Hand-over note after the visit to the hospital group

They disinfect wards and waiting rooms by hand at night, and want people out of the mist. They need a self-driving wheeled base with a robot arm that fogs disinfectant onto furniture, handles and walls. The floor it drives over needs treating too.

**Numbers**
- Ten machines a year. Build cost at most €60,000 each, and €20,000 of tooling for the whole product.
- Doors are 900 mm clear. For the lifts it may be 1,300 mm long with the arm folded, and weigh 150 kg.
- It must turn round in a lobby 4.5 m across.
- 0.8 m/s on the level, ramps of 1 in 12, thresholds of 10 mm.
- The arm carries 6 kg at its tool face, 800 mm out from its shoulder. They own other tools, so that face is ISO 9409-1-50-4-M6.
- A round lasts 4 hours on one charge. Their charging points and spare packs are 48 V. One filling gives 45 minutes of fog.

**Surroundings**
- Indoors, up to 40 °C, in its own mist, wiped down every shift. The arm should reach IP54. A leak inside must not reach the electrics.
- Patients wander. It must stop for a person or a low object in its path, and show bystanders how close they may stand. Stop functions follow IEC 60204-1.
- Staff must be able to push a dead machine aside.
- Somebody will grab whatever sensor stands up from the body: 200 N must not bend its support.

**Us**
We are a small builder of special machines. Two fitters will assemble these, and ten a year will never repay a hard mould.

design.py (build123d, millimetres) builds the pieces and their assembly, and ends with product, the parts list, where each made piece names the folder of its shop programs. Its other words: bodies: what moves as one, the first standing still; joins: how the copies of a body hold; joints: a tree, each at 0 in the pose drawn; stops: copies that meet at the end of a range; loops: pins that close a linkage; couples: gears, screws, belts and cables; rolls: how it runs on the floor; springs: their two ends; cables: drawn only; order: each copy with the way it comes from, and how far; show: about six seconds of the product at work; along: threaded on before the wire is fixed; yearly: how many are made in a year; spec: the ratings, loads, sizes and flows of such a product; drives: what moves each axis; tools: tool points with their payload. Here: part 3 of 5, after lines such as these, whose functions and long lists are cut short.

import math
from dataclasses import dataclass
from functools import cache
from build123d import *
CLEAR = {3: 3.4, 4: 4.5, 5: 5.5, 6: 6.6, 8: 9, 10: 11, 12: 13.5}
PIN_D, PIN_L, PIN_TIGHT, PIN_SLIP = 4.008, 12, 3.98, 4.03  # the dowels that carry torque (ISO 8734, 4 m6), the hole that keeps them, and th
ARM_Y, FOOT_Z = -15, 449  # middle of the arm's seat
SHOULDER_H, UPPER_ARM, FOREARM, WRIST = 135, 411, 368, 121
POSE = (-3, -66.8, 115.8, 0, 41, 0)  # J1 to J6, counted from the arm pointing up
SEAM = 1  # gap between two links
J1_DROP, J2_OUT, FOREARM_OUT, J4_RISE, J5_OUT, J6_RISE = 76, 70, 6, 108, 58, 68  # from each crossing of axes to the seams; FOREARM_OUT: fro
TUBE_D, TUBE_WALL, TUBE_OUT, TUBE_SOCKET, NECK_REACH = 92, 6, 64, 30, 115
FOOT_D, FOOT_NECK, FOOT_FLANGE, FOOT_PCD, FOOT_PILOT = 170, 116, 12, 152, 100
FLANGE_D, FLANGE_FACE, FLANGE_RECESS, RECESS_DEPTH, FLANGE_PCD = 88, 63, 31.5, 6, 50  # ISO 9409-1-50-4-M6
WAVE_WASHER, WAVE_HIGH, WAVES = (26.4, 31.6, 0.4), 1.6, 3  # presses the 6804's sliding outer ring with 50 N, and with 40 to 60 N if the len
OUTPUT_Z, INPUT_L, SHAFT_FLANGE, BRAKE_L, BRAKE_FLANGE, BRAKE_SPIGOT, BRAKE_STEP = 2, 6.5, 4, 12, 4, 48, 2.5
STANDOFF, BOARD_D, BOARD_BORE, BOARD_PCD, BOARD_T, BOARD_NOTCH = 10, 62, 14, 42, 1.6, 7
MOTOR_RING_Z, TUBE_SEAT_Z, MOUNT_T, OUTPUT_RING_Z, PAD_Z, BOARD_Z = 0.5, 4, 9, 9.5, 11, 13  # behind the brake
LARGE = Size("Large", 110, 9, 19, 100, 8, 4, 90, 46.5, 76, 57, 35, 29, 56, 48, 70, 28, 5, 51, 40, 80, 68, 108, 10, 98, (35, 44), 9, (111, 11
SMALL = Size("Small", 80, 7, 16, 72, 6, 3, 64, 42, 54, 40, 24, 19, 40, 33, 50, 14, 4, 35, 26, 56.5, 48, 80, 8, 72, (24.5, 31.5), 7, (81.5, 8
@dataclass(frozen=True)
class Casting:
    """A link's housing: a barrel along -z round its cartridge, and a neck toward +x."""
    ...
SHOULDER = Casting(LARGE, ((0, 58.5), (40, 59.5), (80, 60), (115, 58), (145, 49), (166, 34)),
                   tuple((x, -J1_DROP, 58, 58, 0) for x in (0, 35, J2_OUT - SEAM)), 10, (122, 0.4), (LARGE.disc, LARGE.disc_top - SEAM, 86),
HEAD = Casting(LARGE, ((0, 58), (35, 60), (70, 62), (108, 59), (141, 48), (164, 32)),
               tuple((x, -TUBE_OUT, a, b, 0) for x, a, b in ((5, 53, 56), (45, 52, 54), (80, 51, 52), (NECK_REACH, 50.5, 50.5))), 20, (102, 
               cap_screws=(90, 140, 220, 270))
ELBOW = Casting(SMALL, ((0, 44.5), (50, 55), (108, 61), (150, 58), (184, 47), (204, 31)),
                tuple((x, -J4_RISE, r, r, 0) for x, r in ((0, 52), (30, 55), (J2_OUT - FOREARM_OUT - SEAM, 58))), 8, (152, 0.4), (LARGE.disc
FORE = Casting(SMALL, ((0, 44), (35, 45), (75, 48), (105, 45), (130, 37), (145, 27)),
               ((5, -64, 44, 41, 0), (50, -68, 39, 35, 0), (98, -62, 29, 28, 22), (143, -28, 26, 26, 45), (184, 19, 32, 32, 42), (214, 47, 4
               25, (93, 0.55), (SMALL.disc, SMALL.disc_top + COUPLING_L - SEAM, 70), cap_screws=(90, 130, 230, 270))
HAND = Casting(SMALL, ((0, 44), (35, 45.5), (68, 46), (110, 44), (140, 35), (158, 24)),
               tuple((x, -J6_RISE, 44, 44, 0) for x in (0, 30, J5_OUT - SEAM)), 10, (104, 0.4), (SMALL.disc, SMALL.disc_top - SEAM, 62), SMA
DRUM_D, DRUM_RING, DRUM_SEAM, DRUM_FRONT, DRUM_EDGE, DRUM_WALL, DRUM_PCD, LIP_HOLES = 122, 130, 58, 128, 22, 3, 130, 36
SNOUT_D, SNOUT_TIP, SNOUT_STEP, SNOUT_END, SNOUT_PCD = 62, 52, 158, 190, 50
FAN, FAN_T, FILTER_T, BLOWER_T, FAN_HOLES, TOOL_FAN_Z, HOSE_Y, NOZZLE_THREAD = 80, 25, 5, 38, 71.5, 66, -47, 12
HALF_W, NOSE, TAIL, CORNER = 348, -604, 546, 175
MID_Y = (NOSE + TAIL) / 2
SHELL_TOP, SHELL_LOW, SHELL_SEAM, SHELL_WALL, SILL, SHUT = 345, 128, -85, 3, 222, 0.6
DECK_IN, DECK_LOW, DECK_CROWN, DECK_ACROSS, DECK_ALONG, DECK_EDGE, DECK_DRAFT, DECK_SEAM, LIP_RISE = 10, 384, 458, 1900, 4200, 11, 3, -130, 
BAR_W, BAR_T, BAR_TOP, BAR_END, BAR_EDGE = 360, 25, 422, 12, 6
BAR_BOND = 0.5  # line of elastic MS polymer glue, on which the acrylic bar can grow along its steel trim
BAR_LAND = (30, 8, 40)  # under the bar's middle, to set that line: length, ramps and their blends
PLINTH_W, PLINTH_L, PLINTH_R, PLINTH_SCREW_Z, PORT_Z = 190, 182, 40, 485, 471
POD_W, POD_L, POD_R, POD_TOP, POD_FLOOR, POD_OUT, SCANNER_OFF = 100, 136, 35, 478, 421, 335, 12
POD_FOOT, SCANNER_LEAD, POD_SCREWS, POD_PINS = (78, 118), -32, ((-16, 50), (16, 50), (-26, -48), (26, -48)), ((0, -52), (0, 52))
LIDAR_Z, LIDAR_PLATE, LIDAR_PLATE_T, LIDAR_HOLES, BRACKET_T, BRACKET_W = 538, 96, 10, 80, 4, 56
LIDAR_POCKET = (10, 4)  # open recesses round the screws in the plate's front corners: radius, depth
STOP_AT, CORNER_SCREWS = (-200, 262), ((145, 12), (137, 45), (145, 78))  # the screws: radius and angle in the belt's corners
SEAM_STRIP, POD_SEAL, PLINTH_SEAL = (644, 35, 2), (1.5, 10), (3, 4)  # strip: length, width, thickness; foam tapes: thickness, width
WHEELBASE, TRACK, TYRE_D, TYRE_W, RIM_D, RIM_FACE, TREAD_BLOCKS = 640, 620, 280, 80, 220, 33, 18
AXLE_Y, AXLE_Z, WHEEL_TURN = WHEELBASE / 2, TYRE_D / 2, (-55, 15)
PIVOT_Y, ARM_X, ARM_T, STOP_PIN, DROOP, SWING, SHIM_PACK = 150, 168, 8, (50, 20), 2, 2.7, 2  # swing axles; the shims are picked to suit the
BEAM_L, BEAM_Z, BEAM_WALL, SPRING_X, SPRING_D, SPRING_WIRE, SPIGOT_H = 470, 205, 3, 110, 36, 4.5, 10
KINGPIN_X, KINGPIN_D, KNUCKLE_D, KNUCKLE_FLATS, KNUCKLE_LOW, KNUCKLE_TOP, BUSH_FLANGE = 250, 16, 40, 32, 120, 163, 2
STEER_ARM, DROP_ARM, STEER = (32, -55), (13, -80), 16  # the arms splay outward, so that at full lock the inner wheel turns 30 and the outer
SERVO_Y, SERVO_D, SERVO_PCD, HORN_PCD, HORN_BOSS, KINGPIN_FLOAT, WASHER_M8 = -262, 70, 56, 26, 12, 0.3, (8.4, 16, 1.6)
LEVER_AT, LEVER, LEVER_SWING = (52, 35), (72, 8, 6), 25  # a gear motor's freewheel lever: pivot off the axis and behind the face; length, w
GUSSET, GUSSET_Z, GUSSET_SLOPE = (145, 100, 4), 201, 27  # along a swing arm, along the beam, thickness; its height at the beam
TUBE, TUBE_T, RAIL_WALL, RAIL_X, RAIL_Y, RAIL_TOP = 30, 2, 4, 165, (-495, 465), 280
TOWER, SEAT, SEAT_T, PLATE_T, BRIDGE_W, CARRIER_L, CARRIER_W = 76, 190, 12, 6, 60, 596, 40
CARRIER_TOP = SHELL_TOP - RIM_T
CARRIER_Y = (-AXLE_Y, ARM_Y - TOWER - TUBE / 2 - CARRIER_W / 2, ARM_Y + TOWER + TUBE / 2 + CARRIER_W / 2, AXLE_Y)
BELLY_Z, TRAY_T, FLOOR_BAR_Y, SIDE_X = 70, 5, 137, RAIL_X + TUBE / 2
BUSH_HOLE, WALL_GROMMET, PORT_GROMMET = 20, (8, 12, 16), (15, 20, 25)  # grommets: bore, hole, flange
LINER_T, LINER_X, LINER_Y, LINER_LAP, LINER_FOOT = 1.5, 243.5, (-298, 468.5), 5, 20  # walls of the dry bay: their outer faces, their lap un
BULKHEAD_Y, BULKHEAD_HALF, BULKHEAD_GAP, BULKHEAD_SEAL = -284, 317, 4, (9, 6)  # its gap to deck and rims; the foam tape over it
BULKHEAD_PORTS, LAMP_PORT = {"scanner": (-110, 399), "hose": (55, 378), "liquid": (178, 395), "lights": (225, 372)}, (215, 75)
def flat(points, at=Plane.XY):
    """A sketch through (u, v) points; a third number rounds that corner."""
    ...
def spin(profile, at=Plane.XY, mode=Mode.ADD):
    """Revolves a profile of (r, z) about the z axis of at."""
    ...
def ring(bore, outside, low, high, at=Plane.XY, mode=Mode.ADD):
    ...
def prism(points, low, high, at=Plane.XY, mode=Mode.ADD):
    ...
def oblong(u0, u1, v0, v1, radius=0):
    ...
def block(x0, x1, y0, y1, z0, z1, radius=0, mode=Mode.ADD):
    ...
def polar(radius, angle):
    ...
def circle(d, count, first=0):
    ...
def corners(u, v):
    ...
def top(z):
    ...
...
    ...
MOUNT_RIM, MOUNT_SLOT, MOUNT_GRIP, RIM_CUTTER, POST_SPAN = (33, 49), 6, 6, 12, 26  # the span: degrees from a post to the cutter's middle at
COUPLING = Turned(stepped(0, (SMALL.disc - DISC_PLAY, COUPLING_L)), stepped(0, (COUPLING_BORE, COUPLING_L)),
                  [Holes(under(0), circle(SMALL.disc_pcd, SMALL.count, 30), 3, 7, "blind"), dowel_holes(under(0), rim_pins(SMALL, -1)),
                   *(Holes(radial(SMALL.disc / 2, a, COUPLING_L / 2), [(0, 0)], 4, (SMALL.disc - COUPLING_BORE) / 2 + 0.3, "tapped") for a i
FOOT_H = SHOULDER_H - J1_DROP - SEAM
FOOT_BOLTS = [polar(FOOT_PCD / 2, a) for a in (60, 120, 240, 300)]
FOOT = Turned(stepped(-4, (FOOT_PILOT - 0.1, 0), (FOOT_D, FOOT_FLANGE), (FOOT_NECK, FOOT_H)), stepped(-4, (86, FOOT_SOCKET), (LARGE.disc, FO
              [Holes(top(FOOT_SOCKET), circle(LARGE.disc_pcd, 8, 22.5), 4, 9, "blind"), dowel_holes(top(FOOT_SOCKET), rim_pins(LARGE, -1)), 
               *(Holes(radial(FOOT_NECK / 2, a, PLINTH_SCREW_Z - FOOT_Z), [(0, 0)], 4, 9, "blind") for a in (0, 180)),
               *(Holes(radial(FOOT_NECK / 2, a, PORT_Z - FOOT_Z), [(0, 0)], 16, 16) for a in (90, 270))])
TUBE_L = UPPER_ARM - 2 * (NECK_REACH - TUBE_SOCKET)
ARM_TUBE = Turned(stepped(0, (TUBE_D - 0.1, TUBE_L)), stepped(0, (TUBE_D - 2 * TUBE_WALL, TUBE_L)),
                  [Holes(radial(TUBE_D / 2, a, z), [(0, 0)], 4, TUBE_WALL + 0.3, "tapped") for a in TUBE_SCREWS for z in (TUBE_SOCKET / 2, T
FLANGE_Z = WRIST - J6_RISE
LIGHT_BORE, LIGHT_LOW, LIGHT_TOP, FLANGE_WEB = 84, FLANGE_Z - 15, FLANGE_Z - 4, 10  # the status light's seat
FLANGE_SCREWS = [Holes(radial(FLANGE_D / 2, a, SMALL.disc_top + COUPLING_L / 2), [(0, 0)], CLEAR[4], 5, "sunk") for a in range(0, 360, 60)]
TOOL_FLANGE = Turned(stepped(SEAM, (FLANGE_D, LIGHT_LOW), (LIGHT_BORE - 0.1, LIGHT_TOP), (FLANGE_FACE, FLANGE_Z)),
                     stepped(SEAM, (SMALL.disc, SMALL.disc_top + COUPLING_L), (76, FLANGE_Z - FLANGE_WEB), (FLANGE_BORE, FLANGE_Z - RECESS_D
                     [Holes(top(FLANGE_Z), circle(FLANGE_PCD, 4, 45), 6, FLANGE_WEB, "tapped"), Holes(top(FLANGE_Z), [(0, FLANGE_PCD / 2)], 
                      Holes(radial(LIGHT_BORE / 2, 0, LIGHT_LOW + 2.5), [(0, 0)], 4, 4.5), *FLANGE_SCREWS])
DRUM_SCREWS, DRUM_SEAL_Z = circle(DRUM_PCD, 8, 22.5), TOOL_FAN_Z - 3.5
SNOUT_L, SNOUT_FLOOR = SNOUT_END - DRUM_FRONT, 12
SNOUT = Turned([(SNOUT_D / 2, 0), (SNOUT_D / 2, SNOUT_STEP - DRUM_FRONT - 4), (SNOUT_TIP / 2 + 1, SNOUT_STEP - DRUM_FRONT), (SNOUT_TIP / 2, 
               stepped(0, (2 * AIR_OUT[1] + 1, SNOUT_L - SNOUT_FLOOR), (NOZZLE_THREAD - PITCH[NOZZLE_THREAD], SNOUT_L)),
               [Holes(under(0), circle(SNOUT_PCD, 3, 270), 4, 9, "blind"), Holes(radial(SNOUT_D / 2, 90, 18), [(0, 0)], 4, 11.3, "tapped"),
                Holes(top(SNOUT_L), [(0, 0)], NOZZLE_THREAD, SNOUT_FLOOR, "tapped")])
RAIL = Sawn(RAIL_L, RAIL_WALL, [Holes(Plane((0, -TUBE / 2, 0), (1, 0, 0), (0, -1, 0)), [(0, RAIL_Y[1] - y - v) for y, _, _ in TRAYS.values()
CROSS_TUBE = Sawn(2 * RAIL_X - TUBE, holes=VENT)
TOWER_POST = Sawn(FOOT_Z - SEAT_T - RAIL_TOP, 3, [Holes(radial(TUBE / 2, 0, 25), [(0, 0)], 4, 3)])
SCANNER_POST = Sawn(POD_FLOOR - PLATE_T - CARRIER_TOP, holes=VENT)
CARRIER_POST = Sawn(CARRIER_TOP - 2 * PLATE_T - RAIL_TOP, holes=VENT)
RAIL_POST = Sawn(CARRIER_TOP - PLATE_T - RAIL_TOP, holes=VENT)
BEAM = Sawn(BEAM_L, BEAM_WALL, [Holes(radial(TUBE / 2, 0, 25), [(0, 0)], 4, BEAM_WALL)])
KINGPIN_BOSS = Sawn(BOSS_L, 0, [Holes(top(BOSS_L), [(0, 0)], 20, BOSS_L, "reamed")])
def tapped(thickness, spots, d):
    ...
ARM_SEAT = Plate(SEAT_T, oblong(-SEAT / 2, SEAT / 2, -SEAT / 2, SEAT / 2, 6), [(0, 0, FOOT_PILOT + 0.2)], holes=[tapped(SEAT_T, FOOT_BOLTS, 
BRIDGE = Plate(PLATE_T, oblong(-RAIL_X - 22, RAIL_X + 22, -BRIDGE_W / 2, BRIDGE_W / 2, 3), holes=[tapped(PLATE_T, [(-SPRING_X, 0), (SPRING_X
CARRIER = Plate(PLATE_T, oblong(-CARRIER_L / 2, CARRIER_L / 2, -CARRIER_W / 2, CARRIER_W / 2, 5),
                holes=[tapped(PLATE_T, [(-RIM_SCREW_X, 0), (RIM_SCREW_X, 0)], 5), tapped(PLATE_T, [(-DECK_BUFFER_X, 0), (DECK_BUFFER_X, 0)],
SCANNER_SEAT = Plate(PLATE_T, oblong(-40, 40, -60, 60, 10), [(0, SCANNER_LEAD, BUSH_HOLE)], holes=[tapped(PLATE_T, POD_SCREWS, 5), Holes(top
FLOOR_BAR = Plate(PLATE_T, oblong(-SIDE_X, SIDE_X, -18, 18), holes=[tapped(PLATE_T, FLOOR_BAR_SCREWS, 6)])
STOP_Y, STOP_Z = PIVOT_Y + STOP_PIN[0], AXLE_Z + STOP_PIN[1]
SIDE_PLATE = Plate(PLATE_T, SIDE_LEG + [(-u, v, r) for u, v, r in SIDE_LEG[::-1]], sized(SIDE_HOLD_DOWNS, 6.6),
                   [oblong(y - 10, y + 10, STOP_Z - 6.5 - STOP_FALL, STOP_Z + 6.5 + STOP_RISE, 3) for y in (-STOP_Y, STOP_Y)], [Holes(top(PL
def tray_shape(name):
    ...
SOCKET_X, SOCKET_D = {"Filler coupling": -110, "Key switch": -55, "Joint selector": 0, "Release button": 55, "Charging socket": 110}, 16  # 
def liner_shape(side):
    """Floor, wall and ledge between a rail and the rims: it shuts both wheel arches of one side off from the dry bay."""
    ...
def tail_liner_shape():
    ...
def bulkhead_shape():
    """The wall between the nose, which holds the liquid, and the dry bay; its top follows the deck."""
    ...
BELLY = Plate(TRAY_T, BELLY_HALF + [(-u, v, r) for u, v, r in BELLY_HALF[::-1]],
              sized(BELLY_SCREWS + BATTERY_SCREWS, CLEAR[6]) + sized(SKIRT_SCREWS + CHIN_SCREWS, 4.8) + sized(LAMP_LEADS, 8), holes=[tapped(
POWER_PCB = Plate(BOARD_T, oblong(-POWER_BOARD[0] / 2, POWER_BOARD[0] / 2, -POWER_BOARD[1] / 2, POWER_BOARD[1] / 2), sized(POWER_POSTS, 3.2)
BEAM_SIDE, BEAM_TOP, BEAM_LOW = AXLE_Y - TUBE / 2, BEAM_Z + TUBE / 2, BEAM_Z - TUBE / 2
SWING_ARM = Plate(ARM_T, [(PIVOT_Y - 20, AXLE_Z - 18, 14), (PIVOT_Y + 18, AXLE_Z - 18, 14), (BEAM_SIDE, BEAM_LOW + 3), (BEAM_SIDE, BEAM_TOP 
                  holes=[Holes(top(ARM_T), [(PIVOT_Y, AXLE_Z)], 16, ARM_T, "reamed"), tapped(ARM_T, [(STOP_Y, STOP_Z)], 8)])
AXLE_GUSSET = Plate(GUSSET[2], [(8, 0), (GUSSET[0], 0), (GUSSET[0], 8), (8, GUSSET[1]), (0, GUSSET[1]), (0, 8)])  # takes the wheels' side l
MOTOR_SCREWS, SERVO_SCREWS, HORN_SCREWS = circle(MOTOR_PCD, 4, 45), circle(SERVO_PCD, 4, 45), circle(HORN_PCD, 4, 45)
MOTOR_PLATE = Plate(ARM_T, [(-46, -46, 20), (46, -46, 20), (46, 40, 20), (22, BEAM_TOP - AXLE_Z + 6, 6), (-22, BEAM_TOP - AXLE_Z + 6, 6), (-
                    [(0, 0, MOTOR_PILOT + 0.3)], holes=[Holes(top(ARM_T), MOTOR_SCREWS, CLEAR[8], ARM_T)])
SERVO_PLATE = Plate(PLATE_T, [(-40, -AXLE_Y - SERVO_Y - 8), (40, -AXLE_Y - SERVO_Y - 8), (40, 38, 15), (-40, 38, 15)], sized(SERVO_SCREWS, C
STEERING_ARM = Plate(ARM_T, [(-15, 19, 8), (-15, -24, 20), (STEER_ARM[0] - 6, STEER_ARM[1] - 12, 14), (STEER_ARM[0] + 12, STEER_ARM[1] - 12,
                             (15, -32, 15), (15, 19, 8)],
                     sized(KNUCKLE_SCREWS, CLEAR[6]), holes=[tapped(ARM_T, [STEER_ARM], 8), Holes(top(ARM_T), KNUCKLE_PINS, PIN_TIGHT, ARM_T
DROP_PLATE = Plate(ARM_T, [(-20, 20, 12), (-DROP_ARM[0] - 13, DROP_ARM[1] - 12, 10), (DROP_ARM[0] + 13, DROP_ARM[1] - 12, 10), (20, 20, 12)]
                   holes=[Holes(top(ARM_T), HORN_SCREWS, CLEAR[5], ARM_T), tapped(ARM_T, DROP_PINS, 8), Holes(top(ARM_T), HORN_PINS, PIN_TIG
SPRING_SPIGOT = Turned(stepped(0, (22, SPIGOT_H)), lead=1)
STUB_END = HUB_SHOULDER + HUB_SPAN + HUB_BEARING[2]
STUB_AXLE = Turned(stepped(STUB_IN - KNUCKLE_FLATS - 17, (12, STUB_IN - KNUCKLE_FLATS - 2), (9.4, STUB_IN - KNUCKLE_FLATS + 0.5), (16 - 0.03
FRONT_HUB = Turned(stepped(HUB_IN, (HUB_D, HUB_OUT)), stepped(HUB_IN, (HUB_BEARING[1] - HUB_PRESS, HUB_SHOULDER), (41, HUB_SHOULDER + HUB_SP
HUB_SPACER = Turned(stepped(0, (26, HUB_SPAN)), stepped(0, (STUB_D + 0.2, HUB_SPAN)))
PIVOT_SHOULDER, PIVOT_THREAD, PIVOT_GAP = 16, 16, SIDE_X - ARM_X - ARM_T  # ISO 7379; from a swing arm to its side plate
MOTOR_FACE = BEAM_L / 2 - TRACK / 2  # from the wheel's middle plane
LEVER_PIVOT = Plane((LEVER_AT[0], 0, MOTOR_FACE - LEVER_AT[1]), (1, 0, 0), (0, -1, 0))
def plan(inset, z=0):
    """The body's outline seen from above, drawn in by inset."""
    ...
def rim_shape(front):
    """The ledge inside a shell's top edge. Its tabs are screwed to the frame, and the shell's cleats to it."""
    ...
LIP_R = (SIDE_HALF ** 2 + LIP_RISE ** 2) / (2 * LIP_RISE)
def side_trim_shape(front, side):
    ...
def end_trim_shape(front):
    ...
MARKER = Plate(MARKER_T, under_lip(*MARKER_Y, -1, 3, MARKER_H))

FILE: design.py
def panel_part(head, depth):
    """A key switch, button, socket or coupling in a hole of the rear trim."""
    with BuildPart() as part:
        spin([(0, head), (8.5, head), (9.5, head - 1), (9.5, 0), (SOCKET_D / 2, 0), (SOCKET_D / 2, -depth), (0, -depth)])
    return part.part


# ---------------------------------------------------------------- deck and what stands on it

def deck_z(x, y):
    return DECK_CROWN - x ** 2 / (2 * DECK_ACROSS) - (y - ARM_Y) ** 2 / (2 * DECK_ALONG)


@cache
def crown(wall=0):
    """All that lies under the deck's doubly curved top."""
    sections = []
    for y in range(-700, 701, 350):
        left, middle, right = ((x, ARM_Y + y, deck_z(x, ARM_Y + y) - wall * math.hypot(1, x / DECK_ACROSS, y / DECK_ALONG)) for x in (-400, 0, 400))
        low = [(x, ARM_Y + y, 300) for x in (400, -400)]
        sections.append(Wire([Edge.make_three_point_arc(left, middle, right), *(Edge.make_line(p, q) for p, q in zip([right, *low], [*low, left]))]))
    return Solid.make_loft(sections)


@cache
def dome(wall=0, low=DECK_LOW):
    slope = math.tan(math.radians(DECK_DRAFT))
    with BuildPart() as part:
        extrude(plan(DECK_IN + wall + (low - DECK_LOW) * slope, low), 100, dir=(0, 0, 1), taper=DECK_DRAFT)
        add(crown(wall), mode=Mode.INTERSECT)
        fillet([e for e in part.edges() if e.bounding_box().min.Z > low + 1], DECK_EDGE - wall)
    return part.part


def pod_y(front):
    return ARM_Y + (-POD_OUT if front else POD_OUT)


def pod_foot(grow=0, y=0):
    w, l = POD_FOOT[0] / 2 + grow, POD_FOOT[1] / 2 + grow
    return oblong(-w, w, y - l, y + l, 12 + grow)


def pod_opening(front):
    return pod_foot(1, pod_y(front))


BAR_BACK = NOSE + BAR_T
BAR_NOTCH = oblong(-BAR_W / 2 - 1.7, BAR_W / 2 + 1.7, NOSE - 10, BAR_BACK + 1.7, 5.5)
DECK_OPENING, STOP_HOLE = FOOT_D + 4, 22.3
SLOT_HALF, SLOT_CORNER, TONGUE_END = FOOT_NECK / 2 + 2, 6, ARM_Y - DECK_OPENING / 2


def deck_half(front):
    """The rear deck has a slot, so that it lifts by 50 and slides back off the arm's foot; a tongue of the front deck closes the slot."""
    seam, x, end, far = (DECK_SEAM - SHUT, SLOT_HALF - 2 * SHUT, TONGUE_END, NOSE - 20) if front else (DECK_SEAM + SHUT, SLOT_HALF, ARM_Y, TAIL + 20)
    half = [(400, far), (400, seam), (x, seam, SLOT_CORNER), (x, end)]
    return half + [(-u, *rest) for u, *rest in half[::-1]]


def stop_seat():
    x, y = STOP_AT
    return Plane((x, y, deck_z(x, y)), z_dir=(x / DECK_ACROSS, (y - ARM_Y) / DECK_ALONG, 1)).offset(0.12)


def deck(front):
    with BuildPart() as part:
        add(dome())
        add(dome(SHELL_WALL, DECK_LOW - 6), mode=Mode.SUBTRACT)
        prism(pod_opening(front), 380, 480, mode=Mode.SUBTRACT)
        prism(deck_half(front), 300, 500, mode=Mode.INTERSECT)
        with BuildSketch(Plane.YZ):  # the lip rises along each side
            with Locations((MID_Y, DECK_LOW + LIP_RISE - LIP_R)):
                Circle(LIP_R)
        extrude(amount=400, both=True, mode=Mode.SUBTRACT)
        if front:
            prism(BAR_NOTCH, 380, 480, mode=Mode.SUBTRACT)
        else:
            ring(0, DECK_OPENING, 400, 480, Plane((0, ARM_Y, 0), (0, 1, 0)), Mode.SUBTRACT)
            drill(Holes(stop_seat().offset(1), [(0, 0)], STOP_HOLE, 6))
    return part.part


def make_front_deck():
    return deck(True)


def make_rear_deck():
    return deck(False)


def under_deck(length, back, width, thickness):
    """A strip stuck across the deck's underside."""
    with BuildPart() as part:
        block(-length / 2, length / 2, back - width, back, DECK_LOW, DECK_CROWN)
        add(crown(SHELL_WALL), mode=Mode.INTERSECT)
        add(crown(SHELL_WALL + thickness), mode=Mode.SUBTRACT)
    return part.part


def make_seam_strip():
    """Stuck under the front deck and lapping under the rear one, it leads what runs into the seam out past the trays"""
    length, width, thickness = SEAM_STRIP
    return under_deck(length, TONGUE_END - 2, width, thickness)


def make_bulkhead_seal():
    """Drawn at its free thickness: the bulkhead squeezes it by a third"""
    width, thickness = BULKHEAD_SEAL
    return under_deck(2 * BULKHEAD_HALF, BULKHEAD_Y + (LINER_T + width) / 2, width, thickness)


def bar_outline():
    land, ramp, blend = BAR_LAND
    half = [(land / 2, 0, blend), (land / 2 + ramp, BAR_BOND, blend), (BAR_W / 2, BAR_BOND), (BAR_W / 2, 60)]
    with BuildSketch() as outline:
        with Locations((0, BAR_TOP - DECK_LOW - DECK_ACROSS)):
            Circle(DECK_ACROSS)
        add(flat(half + [(-u, *rest) for u, *rest in half[::-1]]), mode=Mode.INTERSECT)
        across = outline.vertices().group_by(Axis.X)
        fillet(across[0] + across[-1], BAR_END)
    return outline.sketch.face()


LED_SLOT = (320, 12, 8)  # length, width and depth
LED_V = 16


def make_light_bar():
    """Its back lies on z = 0, and +y is up."""
    with BuildPart() as part:
        extrude(bar_outline(), BAR_T, dir=(0, 0, 1))
        fillet(part.edges().group_by(Axis.Z)[-1], BAR_EDGE)
        with BuildSketch():
            with Locations((0, LED_V)):
                SlotOverall(*LED_SLOT[:2])
        extrude(amount=LED_SLOT[2], mode=Mode.SUBTRACT)
    return part.part


def make_led_strip():
    with BuildPart() as part:
        block(-150, 150, LED_V - 5, LED_V + 5, LED_SLOT[2] - 4, LED_SLOT[2])
    return part.part


PLINTH_TOP = FOOT_Z + FOOT_H + SEAM - 1.5


def make_plinth_half():
    """The right half, about the arm's axis."""
    w, l = PLINTH_W / 2, PLINTH_L / 2
    with BuildPart() as part:
        block(-w, w, -l, l, 440, PLINTH_TOP, PLINTH_R)
        fillet(part.edges().group_by(Axis.Z)[-1], 8)
        block(3 - w, w - 3, 3 - l, l - 3, 440, PLINTH_TOP - 4, PLINTH_R - 3, Mode.SUBTRACT)
        ring(0, 14, FOOT_NECK / 2, w - 1, Plane((0, 0, PLINTH_SCREW_Z), z_dir=(1, 0, 0)))
        ring(0, FOOT_NECK + 4, PLINTH_TOP - 5, PLINTH_TOP, mode=Mode.SUBTRACT)
        add(crown(-0.5).moved(Pos(0, -ARM_Y, 0)), mode=Mode.SUBTRACT)
        block(-w - 1, 0.3, -l - 1, l + 1, 430, 520, mode=Mode.SUBTRACT)
        side = Plane((w, 0, PLINTH_SCREW_Z), (0, 1, 0), (1, 0, 0))
        drill(Holes(side, [(0, 0)], CLEAR[4], 40), Holes(side, [(0, 0)], 8, w - FOOT_NECK / 2 - 5))
        ring(0, PORT_GROMMET[1], -l - 1, l + 1, Plane((0, 0, PORT_Z), z_dir=(0, 1, 0)), Mode.SUBTRACT)
    return part.part


SCANNER_BODY, SCANNER_LOW = 60, POD_FLOOR + 10
SCANNER_SCREWS = [(-22, -SCANNER_OFF), (22, -SCANNER_OFF)]

def pod(front):
    """A scanner's pod, about its own middle in y; its foot reaches through the deck to the frame."""
    half = SCANNER_BODY / 2 + 0.5
    with BuildPart() as part:
        block(-POD_W / 2, POD_W / 2, -POD_L / 2, POD_L / 2, 425, POD_TOP, POD_R)
        fillet(part.edges().group_by(Axis.Z)[-1], 5)
        add(crown(-0.2).moved(Pos(0, -pod_y(front), 0)), mode=Mode.SUBTRACT)
        prism(pod_foot(), POD_FLOOR, 460)
        block(-half, half, -half - SCANNER_OFF, half - SCANNER_OFF, SCANNER_LOW, POD_TOP, 8, Mode.SUBTRACT)
        block(-30, 30, 24, 41, POD_FLOOR, POD_TOP - 5, 5, Mode.SUBTRACT)
        drill(Holes(top(POD_TOP), POD_SCREWS, CLEAR[5], 60), Holes(top(SCANNER_LOW), SCANNER_SCREWS, CLEAR[3], 10), Holes(under(POD_FLOOR), [(u, -v) for u, v in SCANNER_SCREWS], 6.5, 4),
              Holes(top(SCANNER_LOW), [(0, SCANNER_LEAD)], 18, 10), Holes(under(POD_FLOOR), POD_PINS, 4.2, PIN_L / 2 + 1))
    return part.part


def make_pod_seal():
    """Foam tape round the front pod's foot, at its free thickness: the deck's opening squeezes it by a third"""
    thickness, width = POD_SEAL
    with BuildPart() as part:
        prism(pod_foot(thickness), POD_FLOOR, POD_TOP)
        prism(pod_foot(), POD_FLOOR, POD_TOP, mode=Mode.SUBTRACT)
        add(crown().moved(Pos(0, -pod_y(True), 0)), mode=Mode.INTERSECT)
        add(crown(width).moved(Pos(0, -pod_y(True), 0)), mode=Mode.SUBTRACT)
    return part.part


def make_scanner():
    with BuildPart() as part:
        block(-SCANNER_BODY / 2, SCANNER_BODY / 2, -SCANNER_BODY / 2, SCANNER_BODY / 2, SCANNER_LOW, POD_TOP + 1, 8)
        spin([(0, POD_TOP), (23, POD_TOP), (24, POD_TOP + 6), (36, POD_TOP + 24), (36, POD_TOP + 27), (30, POD_TOP + 30), (0, POD_TOP + 30)])
        drill(Holes(under(SCANNER_LOW), [(u, 0) for u, _ in SCANNER_SCREWS], 3, 8))
    return part.part


BRACKET_FOOT_Y = 36  # from the pod's middle to where the bracket's foot begins to bend
BRACKET_BEND = 2.5 * BRACKET_T
BRACKET_WEB = LIDAR_Z - LIDAR_PLATE_T - POD_TOP - 2 * BRACKET_BEND
LIDAR_V = BRACKET_FOOT_Y + SCANNER_OFF - 2 * BRACKET_BEND + BRACKET_T  # the lidar's axis on the bracket's shelf
LIDAR_SCREWS, SHELF_SCREWS = corners(22, 22), [(u, v) for u in (-LIDAR_HOLES / 2, LIDAR_HOLES / 2) for v in (-LIDAR_HOLES / 2, 18)]
LIDAR_BRACKET = Folded([Plate(BRACKET_T, [(-BRACKET_W / 2, -24, 5), (BRACKET_W / 2, -24, 5), (BRACKET_W / 2, 0), (-BRACKET_W / 2, 0)], sized([(u, BRACKET_FOOT_Y - v) for u, v in POD_SCREWS[:2]], CLEAR[5])),
                        Plate(BRACKET_T, oblong(-BRACKET_W / 2, BRACKET_W / 2, 0, BRACKET_WEB)),
                        Plate(BRACKET_T, [(-BRACKET_W / 2, 0), (BRACKET_W / 2, 0), (BRACKET_W / 2, 6), (LIDAR_PLATE / 2, 10, 4), (LIDAR_PLATE / 2, LIDAR_V + LIDAR_PLATE / 2, 8), (-LIDAR_PLATE / 2, LIDAR_V + LIDAR_PLATE / 2, 8), (-LIDAR_PLATE / 2, 10, 4), (-BRACKET_W / 2, 6)],
                              sized([(u, LIDAR_V - v) for u, v in SHELF_SCREWS], CLEAR[4]))],
                       [(0, 90, -BRACKET_W / 2, BRACKET_W / 2), (BRACKET_WEB, -90, -BRACKET_W / 2, BRACKET_W / 2)])
LIDAR_BASE = Plate(LIDAR_PLATE_T, oblong(-LIDAR_PLATE / 2 - 2, LIDAR_PLATE / 2 + 2, -LIDAR_PLATE / 2 - 2, LIDAR_PLATE / 2 + 2, 12),
                   holes=[tapped(LIDAR_PLATE_T, SHELF_SCREWS, 4), Holes(under(0), LIDAR_SCREWS, CLEAR[3], LIDAR_PLATE_T, "sunk")])


def make_lidar_base():
    r, deep = LIDAR_POCKET
    with BuildPart() as part:
        add(plate(LIDAR_BASE))
        for u, v in SHELF_SCREWS[::2]:
            block(*sorted((u - math.copysign(r, u), 2 * u)), 2 * v, v + r, LIDAR_PLATE_T - deep, LIDAR_PLATE_T, r, Mode.SUBTRACT)
    return part.part


def make_lidar():
    with BuildPart() as part:
        spin([(0, 0), (40, 0), (40, 4), (38.5, 26), (33, 28), (33, 52), (35, 53), (35, 72), (33, 74), (0, 74)])
        for k in range(24):  # cooling fins below and above the window
            at = Plane.XY.rotated((0, 0, 15 * k + 7.5))
            prism(oblong(34, 42, -2, 2), 5, 27, at, Mode.SUBTRACT)
            prism(oblong(28, 42, -1.8, 1.8), 62, 75, at, Mode.SUBTRACT)
        ring(0, 15, 30, 52, Plane((0, 0, 17), z_dir=(-0.5, 0.87, 0)))  # plug
        drill(Holes(under(0), LIDAR_SCREWS, 3, 7))
    return part.part


def make_lidar_window():
    return washer(66, 68, 24)


def make_stop_button():
    """22 mm panel mount."""
    with BuildPart() as part:
        spin([(0, 27), (12, 26.5), (15, 24), (15, 19), (9, 17), (9, 11), (13.5, 11), (14.5, 0), (11, 0), (11, -15), (0, -15)])
    return part.part


def make_stop_contacts():
    with BuildPart() as part:
        ring(22, 29, -16, -SHELL_WALL - 0.12)
        block(-15, 15, -19, 19, -47, -16, 2)
    return part.part


# ---------------------------------------------------------------- the made pieces that are drawn from the shapes above

def make_rail():
    return sawn(RAIL)


def make_cross_tube():
    return sawn(CROSS_TUBE)


def make_tower_post():
    return sawn(TOWER_POST)


def make_carrier_post():
    return sawn(CARRIER_POST)


def make_rail_post():
    return sawn(RAIL_POST)


def make_scanner_post():
    return sawn(SCANNER_POST)


def make_axle_beam():
    return sawn(BEAM)


def make_kingpin_boss():
    return sawn(KINGPIN_BOSS)


def make_arm_seat():
    return plate(ARM_SEAT)


def make_shell_carrier():
    return plate(CARRIER)


def make_spring_bridge():
    return plate(BRIDGE)


def make_scanner_seat():
    return plate(SCANNER_SEAT)


def make_side_plate():
    return plate(SIDE_PLATE)


def make_floor_bar():
    return plate(FLOOR_BAR)


def make_swing_arm():
    return plate(SWING_ARM)


def make_axle_gusset():
    return plate(AXLE_GUSSET)


def make_servo_plate():
    return plate(SERVO_PLATE)


def make_motor_plate():
    return plate(MOTOR_PLATE)


def make_drop_arm():
    return plate(DROP_PLATE)


def make_steering_arm():
    return plate(STEERING_ARM)


def make_belly_tray():
    return plate(BELLY)


def make_power_board():
    return plate(POWER_PCB)


def make_side_marker():
    return plate(MARKER)


def make_nose_tray():
    return plate(tray_shape("Nose tray"))


def make_front_tray():
    return plate(tray_shape("Front tray"))


def make_middle_tray():
    return plate(tray_shape("Middle tray"))


def make_rear_tray():
    return plate(tray_shape("Rear tray"))


def make_tail_tray():
    return plate(tray_shape("Tail tray"))


def make_front_rim():
    return plate(rim_shape(True))


def make_rear_rim():
    return plate(rim_shape(False))


def make_spring_spigot():
    return turned(SPRING_SPIGOT)


def make_stub_axle():
    return turned(STUB_AXLE)


def make_hub_spacer():
    return turned(HUB_SPACER)


def make_front_hub():
    return turned(FRONT_HUB)


def make_arm_foot():
    return turned(FOOT)


def make_arm_tube():
    return turned(ARM_TUBE)


def make_tool_flange():
    return turned(TOOL_FLANGE)


def make_coupling_ring():
    return turned(COUPLING)


def make_left_front_trim():
    return folded(side_trim_shape(True, -1))


def make_left_rear_trim():
    return folded(side_trim_shape(False, -1))


def make_right_front_trim():
    return folded(side_trim_shape(True, 1))


def make_right_rear_trim():
    return folded(side_trim_shape(False, 1))


def make_nose_trim():
    return folded(end_trim_shape(True))


def make_tail_trim():
    return folded(end_trim_shape(False))


def make_left_liner():
    return folded(liner_shape(-1))


def make_right_liner():
    return folded(liner_shape(1))


def make_tail_liner():
    return folded(tail_liner_shape())


def make_bulkhead():
    return folded(bulkhead_shape())


def make_lidar_bracket():
    return folded(LIDAR_BRACKET)


def make_front_pod():
    return pod(True)


def make_rear_pod():
    return pod(False)


def make_large_motor_housing():
    return turned(motor_housing_shape(LARGE))


def make_large_centre_tube():
    return turned(centre_tube_shape(LARGE))


def make_large_rotor_shaft():
    return rotor_shaft(LARGE)


def make_large_torque_disc():
    return torque_disc(LARGE)


def make_small_motor_housing():
    return turned(motor_housing_shape(SMALL))


def make_small_centre_tube():
    return turned(centre_tube_shape(SMALL))


def make_small_rotor_shaft():
    return rotor_shaft(SMALL)


def make_small_torque_disc():
    return torque_disc(SMALL)


# ---------------------------------------------------------------- where the pieces sit, and how they go together

PLACES, BODIES, JOINS, JOINTS, DRIVES, COUPLES, STOPS, LOOPS, SPRINGS, WHEELS = {}, {"chassis": []}, [], [], [], [], [], [], [], []
HERE, FLIP, HALF_TURN, UP, DOWN = Location(), Rot(180, 0, 0), Rot(0, 0, 180), (0, 0, 1), (0, 0, -1)
SIDES = {"left": -1, "right": 1}


def put(piece, place, body="chassis"):
    """Lists one more copy of a piece and gives its name."""
    PLACES.setdefault(piece, []).append(place)
    BODIES.setdefault(body, []).append(f"{piece}-{len(PLACES[piece])}")
    return BODIES[body][-1]


def spot(place, *point):
    return [round(v, 4) + 0 for v in (place * Pos(*point)).position]


def heading(place, *way):
    return [round(v, 6) + 0 for v in (place * Pos(*way)).position - place.position]


def joined(copy, how, *others):
    JOINS.extend([copy, other, how] for other in others)
    return copy


def bring(copies, way, travel, place=HERE):
    """A step of the order: the copies come in from that way."""
    return {"put": [copies] if isinstance(copies, str) else copies, "from": heading(place, *way), "travel": travel}


def begin(*copies):
    return {"put": list(copies)}


def built_aside(name, steps, way, travel, place=HERE):
    return [{"group": name, "steps": steps}, bring(f"@{name}", way, travel, place)]


def screws(kind, place, spots, body="chassis", more=2):
    """Screws whose heads bear on the face z = 0 of place."""
    return bring([put(kind, place * Pos(u, v), body) for u, v in spots], UP, float(kind.split("x")[-1]) + more, place)


def pinned(place, spots, tight, body, piloted=False):
    """Two dowels, pressed half their length into the face z = 0 of the copy tight before the other piece slips over them.
    One round fit locates: the first dowel, or else a close pilot. Any other dowel is a diamond, whose lands stand square to the line of centres and take only torque."""
    diamonds = [put("Diamond dowel", place * Pos(u, v) * Rot(0, 0, math.degrees(math.atan2(v, u))), body) for u, v in spots[0 if piloted else 1:]]
    plain = [] if piloted else [put("Hardened dowel", place * Pos(*spots[0], -PIN_L / 2), body)]
    return bring([joined(dowel, "press", tight) for dowel in plain + diamonds], UP, PIN_L + 4, place)


def hinge(name, on, moves, place, **words):
    JOINTS.append({"name": name, "type": "hinge", "on": on, "moves": moves, "at": spot(place, 0, 0, 0), "axis": heading(place, *UP), **words})


def frame(origin, x, z):
    return Plane(origin, x, z).location


def level(z):
    return top(z).location


def below(z):
    return under(z).location


# the arm's links, and each casting on its link
LINK_1 = Pos(0, ARM_Y, FOOT_Z + SHOULDER_H) * Rot(0, 0, POSE[0])
LINK_2 = LINK_1 * Rot(POSE[1], 0, 0)
LINK_3 = LINK_2 * Pos(-FOREARM_OUT, 0, UPPER_ARM) * Rot(POSE[2], 0, 0)
LINK_4 = LINK_3 * Pos(0, 0, FOREARM) * Rot(0, 0, POSE[3])
LINK_5 = LINK_4 * Rot(POSE[4], 0, 0)
LINK_6 = LINK_5 * Pos(0, 0, J6_RISE) * Rot(0, 0, POSE[5])
FOOT_AT, TUBE_AT, TOOL_AT = Pos(0, ARM_Y, FOOT_Z), LINK_2 * Pos(-J2_OUT - TUBE_OUT, 0, NECK_REACH - TUBE_SOCKET) * HALF_TURN, LINK_6 * Pos(0, 0, FLANGE_Z)


@dataclass
class ArmJoint:
    """host: the body whose casting holds the cartridge; driven: the body on its output; sense: +1 if the joint's angle counts about the output's z."""
    name: str
    casting: Casting
    piece: str
    at: Location
    host: str
    driven: str
    sense: int
    limit: int
    rated: int
    peak: int
    speed: int

    @property
    def size(self):
        return self.casting.size

    @property
    def back(self):
        return self.at * behind(self.size.brake_end).location


# The ranges are the arm's own. On this base its controller also keeps it clear of deck, lidar and forearm, and with the fogger on it limits J1 and J4 to +-180, J5 to +-90 and J6 to +-135
# degrees. The hose then needs at most 550 of the 800 in its loop at the base, 400 of 550 at the elbow and 570 of 640 at the wrist
ARM = [ArmJoint("J1", SHOULDER, "Shoulder", LINK_1 * frame((0, 0, -J1_DROP), (-1, 0, 0), DOWN), "shoulder", "chassis", -1, 360, 138, 160, 150),
       ArmJoint("J2", HEAD, "Upper arm head", LINK_2 * frame((-J2_OUT, 0, 0), UP, (1, 0, 0)), "upper arm", "shoulder", 1, 360, 138, 160, 150),
       ArmJoint("J3", HEAD, "Upper arm head", LINK_2 * frame((-J2_OUT, 0, UPPER_ARM), DOWN, (1, 0, 0)), "upper arm", "elbow", 1, 150, 95, 160, 180),
       ArmJoint("J4", ELBOW, "Elbow", LINK_3 * frame((0, 0, J4_RISE), (-1, 0, 0), UP), "elbow", "forearm", 1, 360, 27, 50, 225),
       ArmJoint("J5", FORE, "Forearm", LINK_4 * frame((-J5_OUT, 0, 0), DOWN, (1, 0, 0)), "forearm", "wrist", 1, 360, 27, 50, 225),
       ArmJoint("J6", HAND, "Wrist", LINK_5 * frame((0, 0, J6_RISE), (-1, 0, 0), UP), "wrist", "flange", 1, 360, 27, 50, 225)]
J1, J2, J3, J4, J5, J6 = ARM
RATIO = 100


def on_neck(joint):
    """The frame of the output that is screwed to this joint's casting."""
    return joint.at * neck_face(joint.casting).location * Pos(0, 0, SEAM) * FLIP


OUTPUTS = {"J1": FOOT_AT * below(FOOT_H + SEAM), "J2": on_neck(J1), "J3": on_neck(J4), "J4": on_neck(J5), "J5": on_neck(J6), "J6": LINK_6}
FLANGE_SCREW, HUB_SCREW, TIE_SCREW = ({"Large": large, "Small": small} for large, small in (("Cap screw M4x16", "Cap screw M3x12"), ("Cap screw M4x16", "Cap screw M3x16"), ("Cap screw M3x70", "Cap screw M3x55")))


def cartridge(j, casting):
    """Builds a joint's cartridge on the bench, slides it into its casting and screws it fast."""
    s, at, spinning, k = j.size, j.at, f"{j.name} rotor", ARM.index(j)
    part = lambda name, body, place=HERE: put(f"{s.name} {name}", at * place, body)
    unit = [part("reducer housing", j.host), put(f"{s.name} reducer output", OUTPUTS[j.name], j.driven), part("reducer input", spinning)]
    shaft, shell, seat = part("rotor shaft", spinning), part("motor housing", j.host), at * level(WAVE_HIGH - s.housing_end)
    magnets, coils = joined(part("rotor", spinning), "glue", shaft), joined(part("stator", j.host), "glue", shell)
    bench = [begin(*unit), bring(shaft, DOWN, 10, at), screws("Cap screw M3x8", at * below(-s.input_end - SHAFT_FLANGE), circle(s.input_pcd, 4), spinning), bring(magnets, DOWN, 70, at),
             *built_aside(f"{j.name} stator", [begin(shell), pinned(at * below(-s.housing_end), brake_pins(s), shell, j.host), bring(coils, UP, 60, at)], DOWN, 85, at),
             bring([joined(put("Rotor bearing inner ring", seat, spinning), "press", shaft), put("Rotor bearing outer ring", seat, j.host)], DOWN, 30, at),
             bring(put("Wave washer", at * level(-s.housing_end), j.host), DOWN, 30, at),
             bring([part("brake body", j.host), part("brake disc", spinning)], DOWN, 25, at), screws(TIE_SCREW[s.name], at * below(-s.housing_end - BRAKE_FLANGE), tie_spots(s), j.host),
             bring(joined(put("Motor encoder ring", j.back * level(MOTOR_RING_Z), spinning), "glue", shaft), DOWN, 10, at)]
    on, moves = (j.driven, j.host) if k < 2 else (j.host, j.driven)
    hinge(j.name, on, moves, at if j.sense > 0 else at * FLIP, range=[round(-j.limit - POSE[k], 1), round(j.limit - POSE[k], 1)])
    hinge(spinning, j.host, spinning, at if (j.sense > 0) == (k >= 2) else at * FLIP)
    COUPLES.append({"follows": spinning, "drive": j.name, "ratio": -RATIO, "between": [unit[2], unit[1]], "unit": True})
    DRIVES.append({"joint": j.name, "by": [coils, magnets], "rated": j.rated, "peak": j.peak, "speed": j.speed, "brake": True})
    return [*built_aside(f"{j.name} cartridge", bench, UP, s.board + 5, at),
            screws(FLANGE_SCREW[s.name], at * level(s.flange_t - s.seat), circle(s.pcd, s.count, 180 / s.count), j.host),
            bring(joined(part("seam seal", j.host), "glue", casting), UP, 20, at)]


def output_side(j, carrier, dowels=None):
    """Screws the torque disc to the carrier, which is the next casting with its dowels, the foot or a coupling ring, and both to the reducer; then fits the mount and the board behind."""
    s, at, back, seat = j.size, OUTPUTS[j.name], j.back * level(BOARD_Z), j.back * level(TUBE_SEAT_Z)
    disc = put(f"{s.name} torque disc", at, j.driven)
    tube, board = joined(put(f"{s.name} centre tube", at, j.driven), "glue", disc), put("Drive board", back, j.host)
    mount = put("Board mount", j.back, j.host)
    bearing = [joined(put("Tube bearing inner ring", seat, j.driven), "press", tube), joined(put("Tube bearing outer ring", seat, j.host), "glue", mount)]
    sensor = [begin(disc), pinned(at * below(OUTPUT_Z), hub_pins(s, -1), disc, j.driven, piloted=True), pinned(at * level(s.disc_top), rim_pins(s), disc, j.driven),
              bring(tube, DOWN, 20, at), bring(joined(put(f"{s.name} gauge foil", at, j.driven), "glue", disc), UP, 10, at),
              *(built_aside(f"{j.name} carrier", [begin(carrier), dowels], UP, 20, at) if dowels else [bring(carrier, UP, 20, at)]),
              screws(FLANGE_SCREW[s.name], at * below(OUTPUT_Z + 0.5), circle(s.disc_pcd, s.count, 180 / s.count), j.driven)]
    return [*built_aside(f"{j.name} output", sensor, UP, s.board + 10, at),
            screws(HUB_SCREW[s.name], at * level(s.disc_top), circle(s.hub_pcd, s.count), j.driven),
            *built_aside(f"{j.name} mount", [begin(mount), bring(bearing, DOWN, 15, back)], UP, 20, back), screws("Cap screw M3x12", j.back * level(MOUNT_GRIP), MOUNT_SCREWS, j.host),
            bring(joined(put("Output encoder ring", j.back * level(OUTPUT_RING_Z), j.driven), "glue", tube), UP, 10, back),  # with a weak retaining compound: it pulls off to free the joint
            bring(joined(put("Gap pad", j.back * level(PAD_Z), j.host), "glue", mount), UP, 10, back),
            *built_aside(f"{j.name} board", [begin(board), bring(joined(put("Encoder reader", back, j.host), "solder", board), DOWN, 10, back)], UP, 30, back),
            screws("Cap screw M3x6", back * level(BOARD_T), BOARD_SCREWS, j.host)]


def sunk_screws(kind, place, patterns, body):
    return [screws(kind, place * h.at.location, h.spots, body) for h in patterns]


def closed(j):
    """Puts on a joint's cap."""
    lid, seats = put(j.piece.replace(" head", "") + " cap", j.at, j.host), [j.at * radial(reach, a, -depth).location for a, depth, _, reach in cap_tabs(j.casting)]
    inserts = [bring(joined(put("Insert", seat, j.host), "press", lid), UP, 8, seat) for seat in seats]  # knurled, and melted in
    gasket = bring(joined(put(j.piece.replace(" head", "") + " gasket", j.at, j.host), "glue", lid), UP, 120, j.at)
    return [*built_aside(f"{j.name} cap", [begin(lid), *inserts, gasket], DOWN, 120, j.at), *sunk_screws("Sunk screw M3x8", j.at, casting_holes(j.casting)[2], j.host)]


def fogger():
    at, body = TOOL_AT, "flange"
    snout = put("Snout", at * level(DRUM_FRONT), body)
    front = [begin(snout), bring(put("Spray nozzle", at * level(SNOUT_END), body), DOWN, SNOUT_L + 5, at),
             screws("Button screw M4x10", at * level(DRUM_FRONT) * SNOUT.holes[1].at.location, [(0, 0)], body), bring(put("Drum", at, body), DOWN, 20, at),
             screws("Cap screw M4x10", at * below(DRUM_FRONT - DRUM_WALL), SNOUT.holes[0].spots, body)]
    back = put("Drum back", at, body)
    return [bring(back, UP, 20, at), bring([put("Large washer M6", at * Pos(u, v, 8), body) for u, v in circle(FLANGE_PCD, 4, 45)], UP, 10, at),
            screws("Cap screw M6x20", at * level(9.6), circle(FLANGE_PCD, 4, 45), body),
            bring(joined(put("Drum seal", at * level(DRUM_SEAL_Z), body), "press", back), UP, 20, at),  # stretched into its groove
            bring(put("Blower", at * level(TOOL_FAN_Z), body), UP, 20, at), screws("Tapping screw 4.2x50", at * level(TOOL_FAN_Z + BLOWER_T), corners(FAN_HOLES / 2, FAN_HOLES / 2), body),
            *built_aside("drum", front, UP, 60, at), screws("Tapping screw 2.9x13", at * level(DRUM_SEAM + 4), DRUM_SCREWS, body, 80)]


def arm():
    cast = {j.name: put(j.piece, j.at, j.host) for j in ARM}
    tube = joined(put("Arm tube", TUBE_AT, "upper arm"), "glue", cast["J2"], cast["J3"])
    dowels = {j.name: pinned(j.at * level(-j.size.seat), flange_pins(j.size), cast[j.name], j.host, piloted=True) for j in ARM}  # each casting lies bare under the press
    steps = [begin(cast["J2"]), dowels["J2"], bring(tube, UP, 40, TUBE_AT), *built_aside("J3 casting", [begin(cast["J3"]), dowels["J3"]], UP, 40, TUBE_AT)]
    for j in (J2, J3):
        steps += sunk_screws("Sunk screw M4x10", j.at, casting_holes(HEAD)[1], j.host) + cartridge(j, cast[j.name])
    foot = put("Arm foot", FOOT_AT)
    steps += output_side(J2, cast["J1"], dowels["J1"]) + cartridge(J1, cast["J1"]) + output_side(J1, foot)
    steps += output_side(J3, cast["J4"], dowels["J4"]) + cartridge(J4, cast["J4"]) + output_side(J4, put("Coupling ring", OUTPUTS["J4"] * level(SMALL.disc_top), "forearm"))
    steps += [*built_aside("J5 casting", [begin(cast["J5"]), dowels["J5"]], UP, 40, J4.at), *sunk_screws("Sunk screw M4x12", J5.at, casting_holes(FORE)[1], "forearm")]
    steps += cartridge(J5, cast["J5"]) + output_side(J5, cast["J6"], dowels["J6"]) + cartridge(J6, cast["J6"]) + output_side(J6, put("Coupling ring", LINK_6 * level(SMALL.disc_top), "flange"))
    flange = put("Tool flange", LINK_6, "flange")
    fittings = [bring(joined(put("Status ring", LINK_6 * level(LIGHT_LOW), "flange"), "glue", flange), UP, 20, LINK_6), bring(joined(put("Dowel", TOOL_AT * Pos(0, FLANGE_PCD / 2, -7), "flange"), "press", flange), UP, 12, LINK_6),
                bring(joined(put("Blanking plug", TOOL_AT * level(-RECESS_DEPTH), "flange"), "press", flange), UP, 14, LINK_6)]
    steps += built_aside("flange", [begin(flange), *fittings], UP, 40, LINK_6) + sunk_screws("Sunk screw M4x12", LINK_6, FLANGE_SCREWS, "flange")
    steps += [step for j in ARM for step in closed(j)]
    steps = [*built_aside("arm", steps, UP, 60), screws("Cap screw M8x25", FOOT_AT * level(FOOT_FLANGE), FOOT_BOLTS),
             {"put": [joined(put("Plinth seal", Pos(0, ARM_Y, PLINTH_TOP - PLINTH_SEAL[1])), "glue", foot)], "in_place": "wound"}]
    for turn in (HERE, HALF_TURN):
        at = Pos(0, ARM_Y) * turn
        steps += [bring(put("Plinth half", at), (1, 0, 0), 110, at), screws("Cap screw M4x12", at * radial(FOOT_NECK / 2 + 5, 0, PLINTH_SCREW_Z).location, [(0, 0)])]
        if turn is HERE:
            steps.append(bring([put("Grommet", frame((0, ARM_Y + end * PLINTH_L / 2, PORT_Z), (1, 0, 0), (0, end, 0))) for end in (-1, 1)], (-1, 0, 0), 15))
    steps.append({"put": [joined(put("Hose sleeve", HERE), "press", f"Wall grommet-{list(BULKHEAD_PORTS).index('hose') + 1}")], "in_place": "threaded"})
    ties = [joined(put(name, place, body), "tie", {"tube": tube, **cast}[round_]) for name, place, body, round_ in TIES]
    return [*steps, *fogger(), {"put": ties + [put("Line tie", place, body) for place, body in LINE_TIES], "in_place": "tied"}]


TIE_SIZES = {"Tube tie": (TUBE_D, 7.8), "Barrel tie": (121, 3.5), "Neck tie": (54.6, 4)}

TIES = [*(("Tube tie", TUBE_AT * Pos(0, 0, z) * Rot(0, 0, -20), "upper arm", "tube") for z in (TUBE_SOCKET + 11, TUBE_L - TUBE_SOCKET - 11)),
        ("Barrel tie", J3.at * Pos(2.3, 0, -4.5) * Rot(0, 0, 258), "upper arm", "J3"), ("Neck tie", J5.at * Pos(155, 0, -15) * Rot(0, 90 - 48, 0) * Rot(0, 0, -45), "forearm", "J5")]
LINE_TIES = [(Pos(-88, 116, PORT_Z - 1) * Rot(0, 0, 15) * Rot(0, -90, 0), "chassis"), (Pos(43, 210, 728) * Rot(0, 0, -100) * Rot(0, 28, 0), "elbow")]


def welded(piece, place, way, *onto, body="chassis"):
    copy = joined(put(piece, place, body), "weld", *onto)
    return copy, bring(copy, way, 40)


def weldment():
    """The frame: two rails, the arm's tower, bridges over the axles, carriers for the shells and the battery's cradle."""
    steps = []

    def weld(piece, place, way, *onto):
        copy, step = welded(piece, place, way, *onto)
        steps.append(step)
        return copy

    middle, rows = RAIL_TOP - TUBE / 2, (ARM_Y - TOWER, ARM_Y + TOWER)
    rails = [put("Rail", frame((side * RAIL_X, RAIL_Y[1], middle), (-1, 0, 0), (0, -1, 0))) for side in (-1, 1)]
    posts = {y: [] for y in rows}
    for y in rows:
        cross = weld("Cross tube", frame((TUBE / 2 - RAIL_X, y, middle), DOWN, (1, 0, 0)), UP, *rails)
        posts[y] = [weld("Tower post", Pos(x, y, RAIL_TOP), UP, cross) for x in (-TOWER, TOWER)]
    weld("Arm seat", Pos(0, ARM_Y, FOOT_Z - SEAT_T), UP, *posts[rows[0]], *posts[rows[1]])
    for y, row in zip(CARRIER_Y[1:3], rows):
        props = [weld("Rail post", Pos(side * RAIL_X, y, RAIL_TOP), UP, rail) for side, rail in zip((-1, 1), rails)]
        weld("Shell carrier", Pos(0, y, CARRIER_TOP - PLATE_T), (0, math.copysign(1, y), 0), *posts[row], *props)
    bushes, dowels = [], []
    for front, y in ((True, -AXLE_Y), (False, AXLE_Y)):
        bridge = weld("Spring bridge", Pos(0, y, RAIL_TOP), UP, *rails)
        carrier = weld("Shell carrier", Pos(0, y, CARRIER_TOP - PLATE_T), UP, *[weld("Carrier post", Pos(x, y, RAIL_TOP + PLATE_T), UP, bridge) for x in (-RAIL_X, 0, RAIL_X)])
        scanner_seat = weld("Scanner seat", pod_at(front) * level(POD_FLOOR - PLATE_T), UP, weld("Scanner post", Pos(0, y, CARRIER_TOP), UP, carrier))
        bushes.append(joined(put("Cable bush", pod_at(front) * Pos(0, SCANNER_LEAD) * below(POD_FLOOR - PLATE_T)), "press", scanner_seat))
        dowels.append(pinned(pod_at(front) * level(POD_FLOOR), POD_PINS, scanner_seat, "chassis"))
    cheeks = [weld("Side plate", frame((x, 0, 0), (0, 1, 0), (1, 0, 0)), (math.copysign(1, x), 0, 0), rail) for x, rail in zip((-SIDE_X - PLATE_T, SIDE_X), rails)]
    for y in (-FLOOR_BAR_Y, FLOOR_BAR_Y):
        weld("Floor bar", Pos(0, y, BELLY_Z + TRAY_T), DOWN, *cheeks)
    return [begin(*rails), *steps, bring(bushes, DOWN, 10), *dowels]


def pod_at(front):
    return Pos(0, pod_y(front))


def wheel_at(side, y):
    return frame((side * TRACK / 2, y, AXLE_Z), (0, side, 0), (side, 0, 0))


def rolled(side, y):
    return wheel_at(side, y) * Rot(0, 0, WHEEL_TURN[y > 0])


def swing_axle(front, fittings):
    """Welds an axle, lets fittings add its own pieces, and hangs it in the frame."""
    name, turn = ("front axle", HALF_TURN) if front else ("rear axle", HERE)
    beam = put("Axle beam", turn * frame((-BEAM_L / 2, AXLE_Y, BEAM_Z), DOWN, (1, 0, 0)), name)
    bench, before, after = [begin(beam)], [], []
    for side in (-1, 1):
        pivot = turn * frame((side * (ARM_X + ARM_T), PIVOT_Y, AXLE_Z), (0, 1, 0), (side, 0, 0))
        lever, step = welded("Swing arm", turn * frame((ARM_X if side > 0 else -ARM_X - ARM_T, 0, 0), (0, 1, 0), (1, 0, 0)), heading(turn, 0, -1, 0), beam, body=name)
        seat = turn * Pos(side * SPRING_X, AXLE_Y, BEAM_TOP)
        spigot, spigot_step = welded("Spring spigot", seat, UP, beam, body=name)
        root = turn * Pos(side * ARM_X, BEAM_SIDE - polar(GUSSET[2] / 2, GUSSET_SLOPE)[1], GUSSET_Z) * Rot(GUSSET_SLOPE, 0, 0) * frame((0, 0, side * GUSSET[2] / 2), (0, -1, 0), (0, 0, -side))
        bench += [step, welded("Axle gusset", root, heading(turn, 0, -1, 0), lever, beam, body=name)[1]]
        bench += [spigot_step, bring(joined(put("Pivot bush", pivot, name), "press", lever), UP, 15, pivot)]
        buffer, spring = put("Rubber buffer", seat * level(RAIL_TOP - BEAM_TOP)), put("Axle spring", seat)
        before += [bring(buffer, DOWN, 20), bring(spring, DOWN, 60)]
        stop_at = turn * frame((side * (ARM_X + ARM_T), STOP_Y, STOP_Z), (0, 1, 0), (side, 0, 0))
        packing, stop = bring(put("Washer M8", stop_at, name), (1, 0, 0), 40, stop_at), screws("Cap screw M8x10", stop_at * level(WASHER_M8[2]), [(0, 0)], name)
        after += [bring(put("Pivot shims", pivot * level(PIVOT_GAP - SHIM_PACK)), (-1, 0, 0), 50, pivot),
                  {"put": [put("Pivot screw", pivot * below(PIVOT_GAP - PIVOT_SHOULDER))], "path": [heading(pivot, 0, 0, -44), heading(pivot, -80, 0, 0), [0, 0, -150]]},
                  bring(put("Flange nut M10", pivot * level(PIVOT_GAP + PLATE_T)), UP, 20, pivot), packing, stop]
        SPRINGS.append({"copy": spring, "from": [name, spot(seat, 0, 0, 0)], "to": ["chassis", spot(seat, 0, 0, RAIL_TOP - BEAM_TOP)]})
    hinge(name, "chassis", name, turn * frame((0, PIVOT_Y, AXLE_Z), (0, 1, 0), (1, 0, 0)), range=[-DROOP, SWING])  # 0 is the ride height
    STOPS.extend([{"joint": name, "at": -DROOP, "between": [stop["put"][0], f"Side plate-{1 if front else 2}"]}, {"joint": name, "at": SWING, "between": [spigot, buffer]}])
    return [*before, {"group": name, "steps": bench + fittings(name, beam)}, {"put": [f"@{name}"], "path": [[0, 0, -SPIGOT_H - 3], heading(turn, 0, 420, 0)]}, *after]


def rear_drives(axle, beam):
    steps = []
    for word, side in SIDES.items():
        at, turning, wheel = wheel_at(side, AXLE_Y), rolled(side, AXLE_Y), f"{word} rear wheel"
        case = at if side > 0 else at * HALF_TURN  # both levers point back
        motor, pivot = [put("Gear motor case", case, axle), put("Gear motor shaft", turning, wheel)], case * LEVER_PIVOT.location
        lever = put("Freewheel lever", pivot, f"{word} freewheel")
        hinge(f"{word} freewheel", axle, f"{word} freewheel", pivot, range=[0, LEVER_SWING], holds_by=[lever, motor[0]])
        STOPS.extend({"joint": f"{word} freewheel", "at": end, "between": [lever, motor[0]]} for end in (0, LEVER_SWING))
        steps += [welded("Motor plate", at * level(MOTOR_FACE), (side, 0, 0), beam, body=axle)[1], {"put": [*motor, lever], "path": [[-side * 84, 0, 0], [0, 150, 0]]},
                  screws("Cap screw M8x20", at * level(MOTOR_FACE + ARM_T), MOTOR_SCREWS, axle), bring(put("Key", turning, wheel), (1, 0, 0), 10, turning), bring(put("Rear hub", turning, wheel), UP, 50, at),
                  bring(put("Thick washer M8", at * level(STUB_END), wheel), UP, 15, at), screws("Cap screw M8x20", at * level(STUB_END + 4), [(0, 0)], wheel)]
        hinge(wheel, axle, wheel, wheel_at(1, AXLE_Y) * Pos(0, 0, (side - 1) * TRACK / 2))
        DRIVES.append({"joint": wheel, "by": motor, "rated": 15, "peak": 40, "speed": 68 * 6, "brake": True})
    return steps


def locked(place, body, under_nut="Washer M12", thickness=2.5):
    """A washer and a lock nut on an M12 thread."""
    return [bring(put(under_nut, place, body), UP, 25, place), bring(put("Lock nut M12", place * level(thickness), body), UP, 25, place)]


ROD_Z, ROD_END = KNUCKLE_LOW - ARM_T - WASHER_M8[2] - 6, 36
ROD_SPAN = math.dist((KINGPIN_X + STEER_ARM[0], STEER_ARM[1] - AXLE_Y), (DROP_ARM[0], SERVO_Y + DROP_ARM[1]))
ROD_L = 225
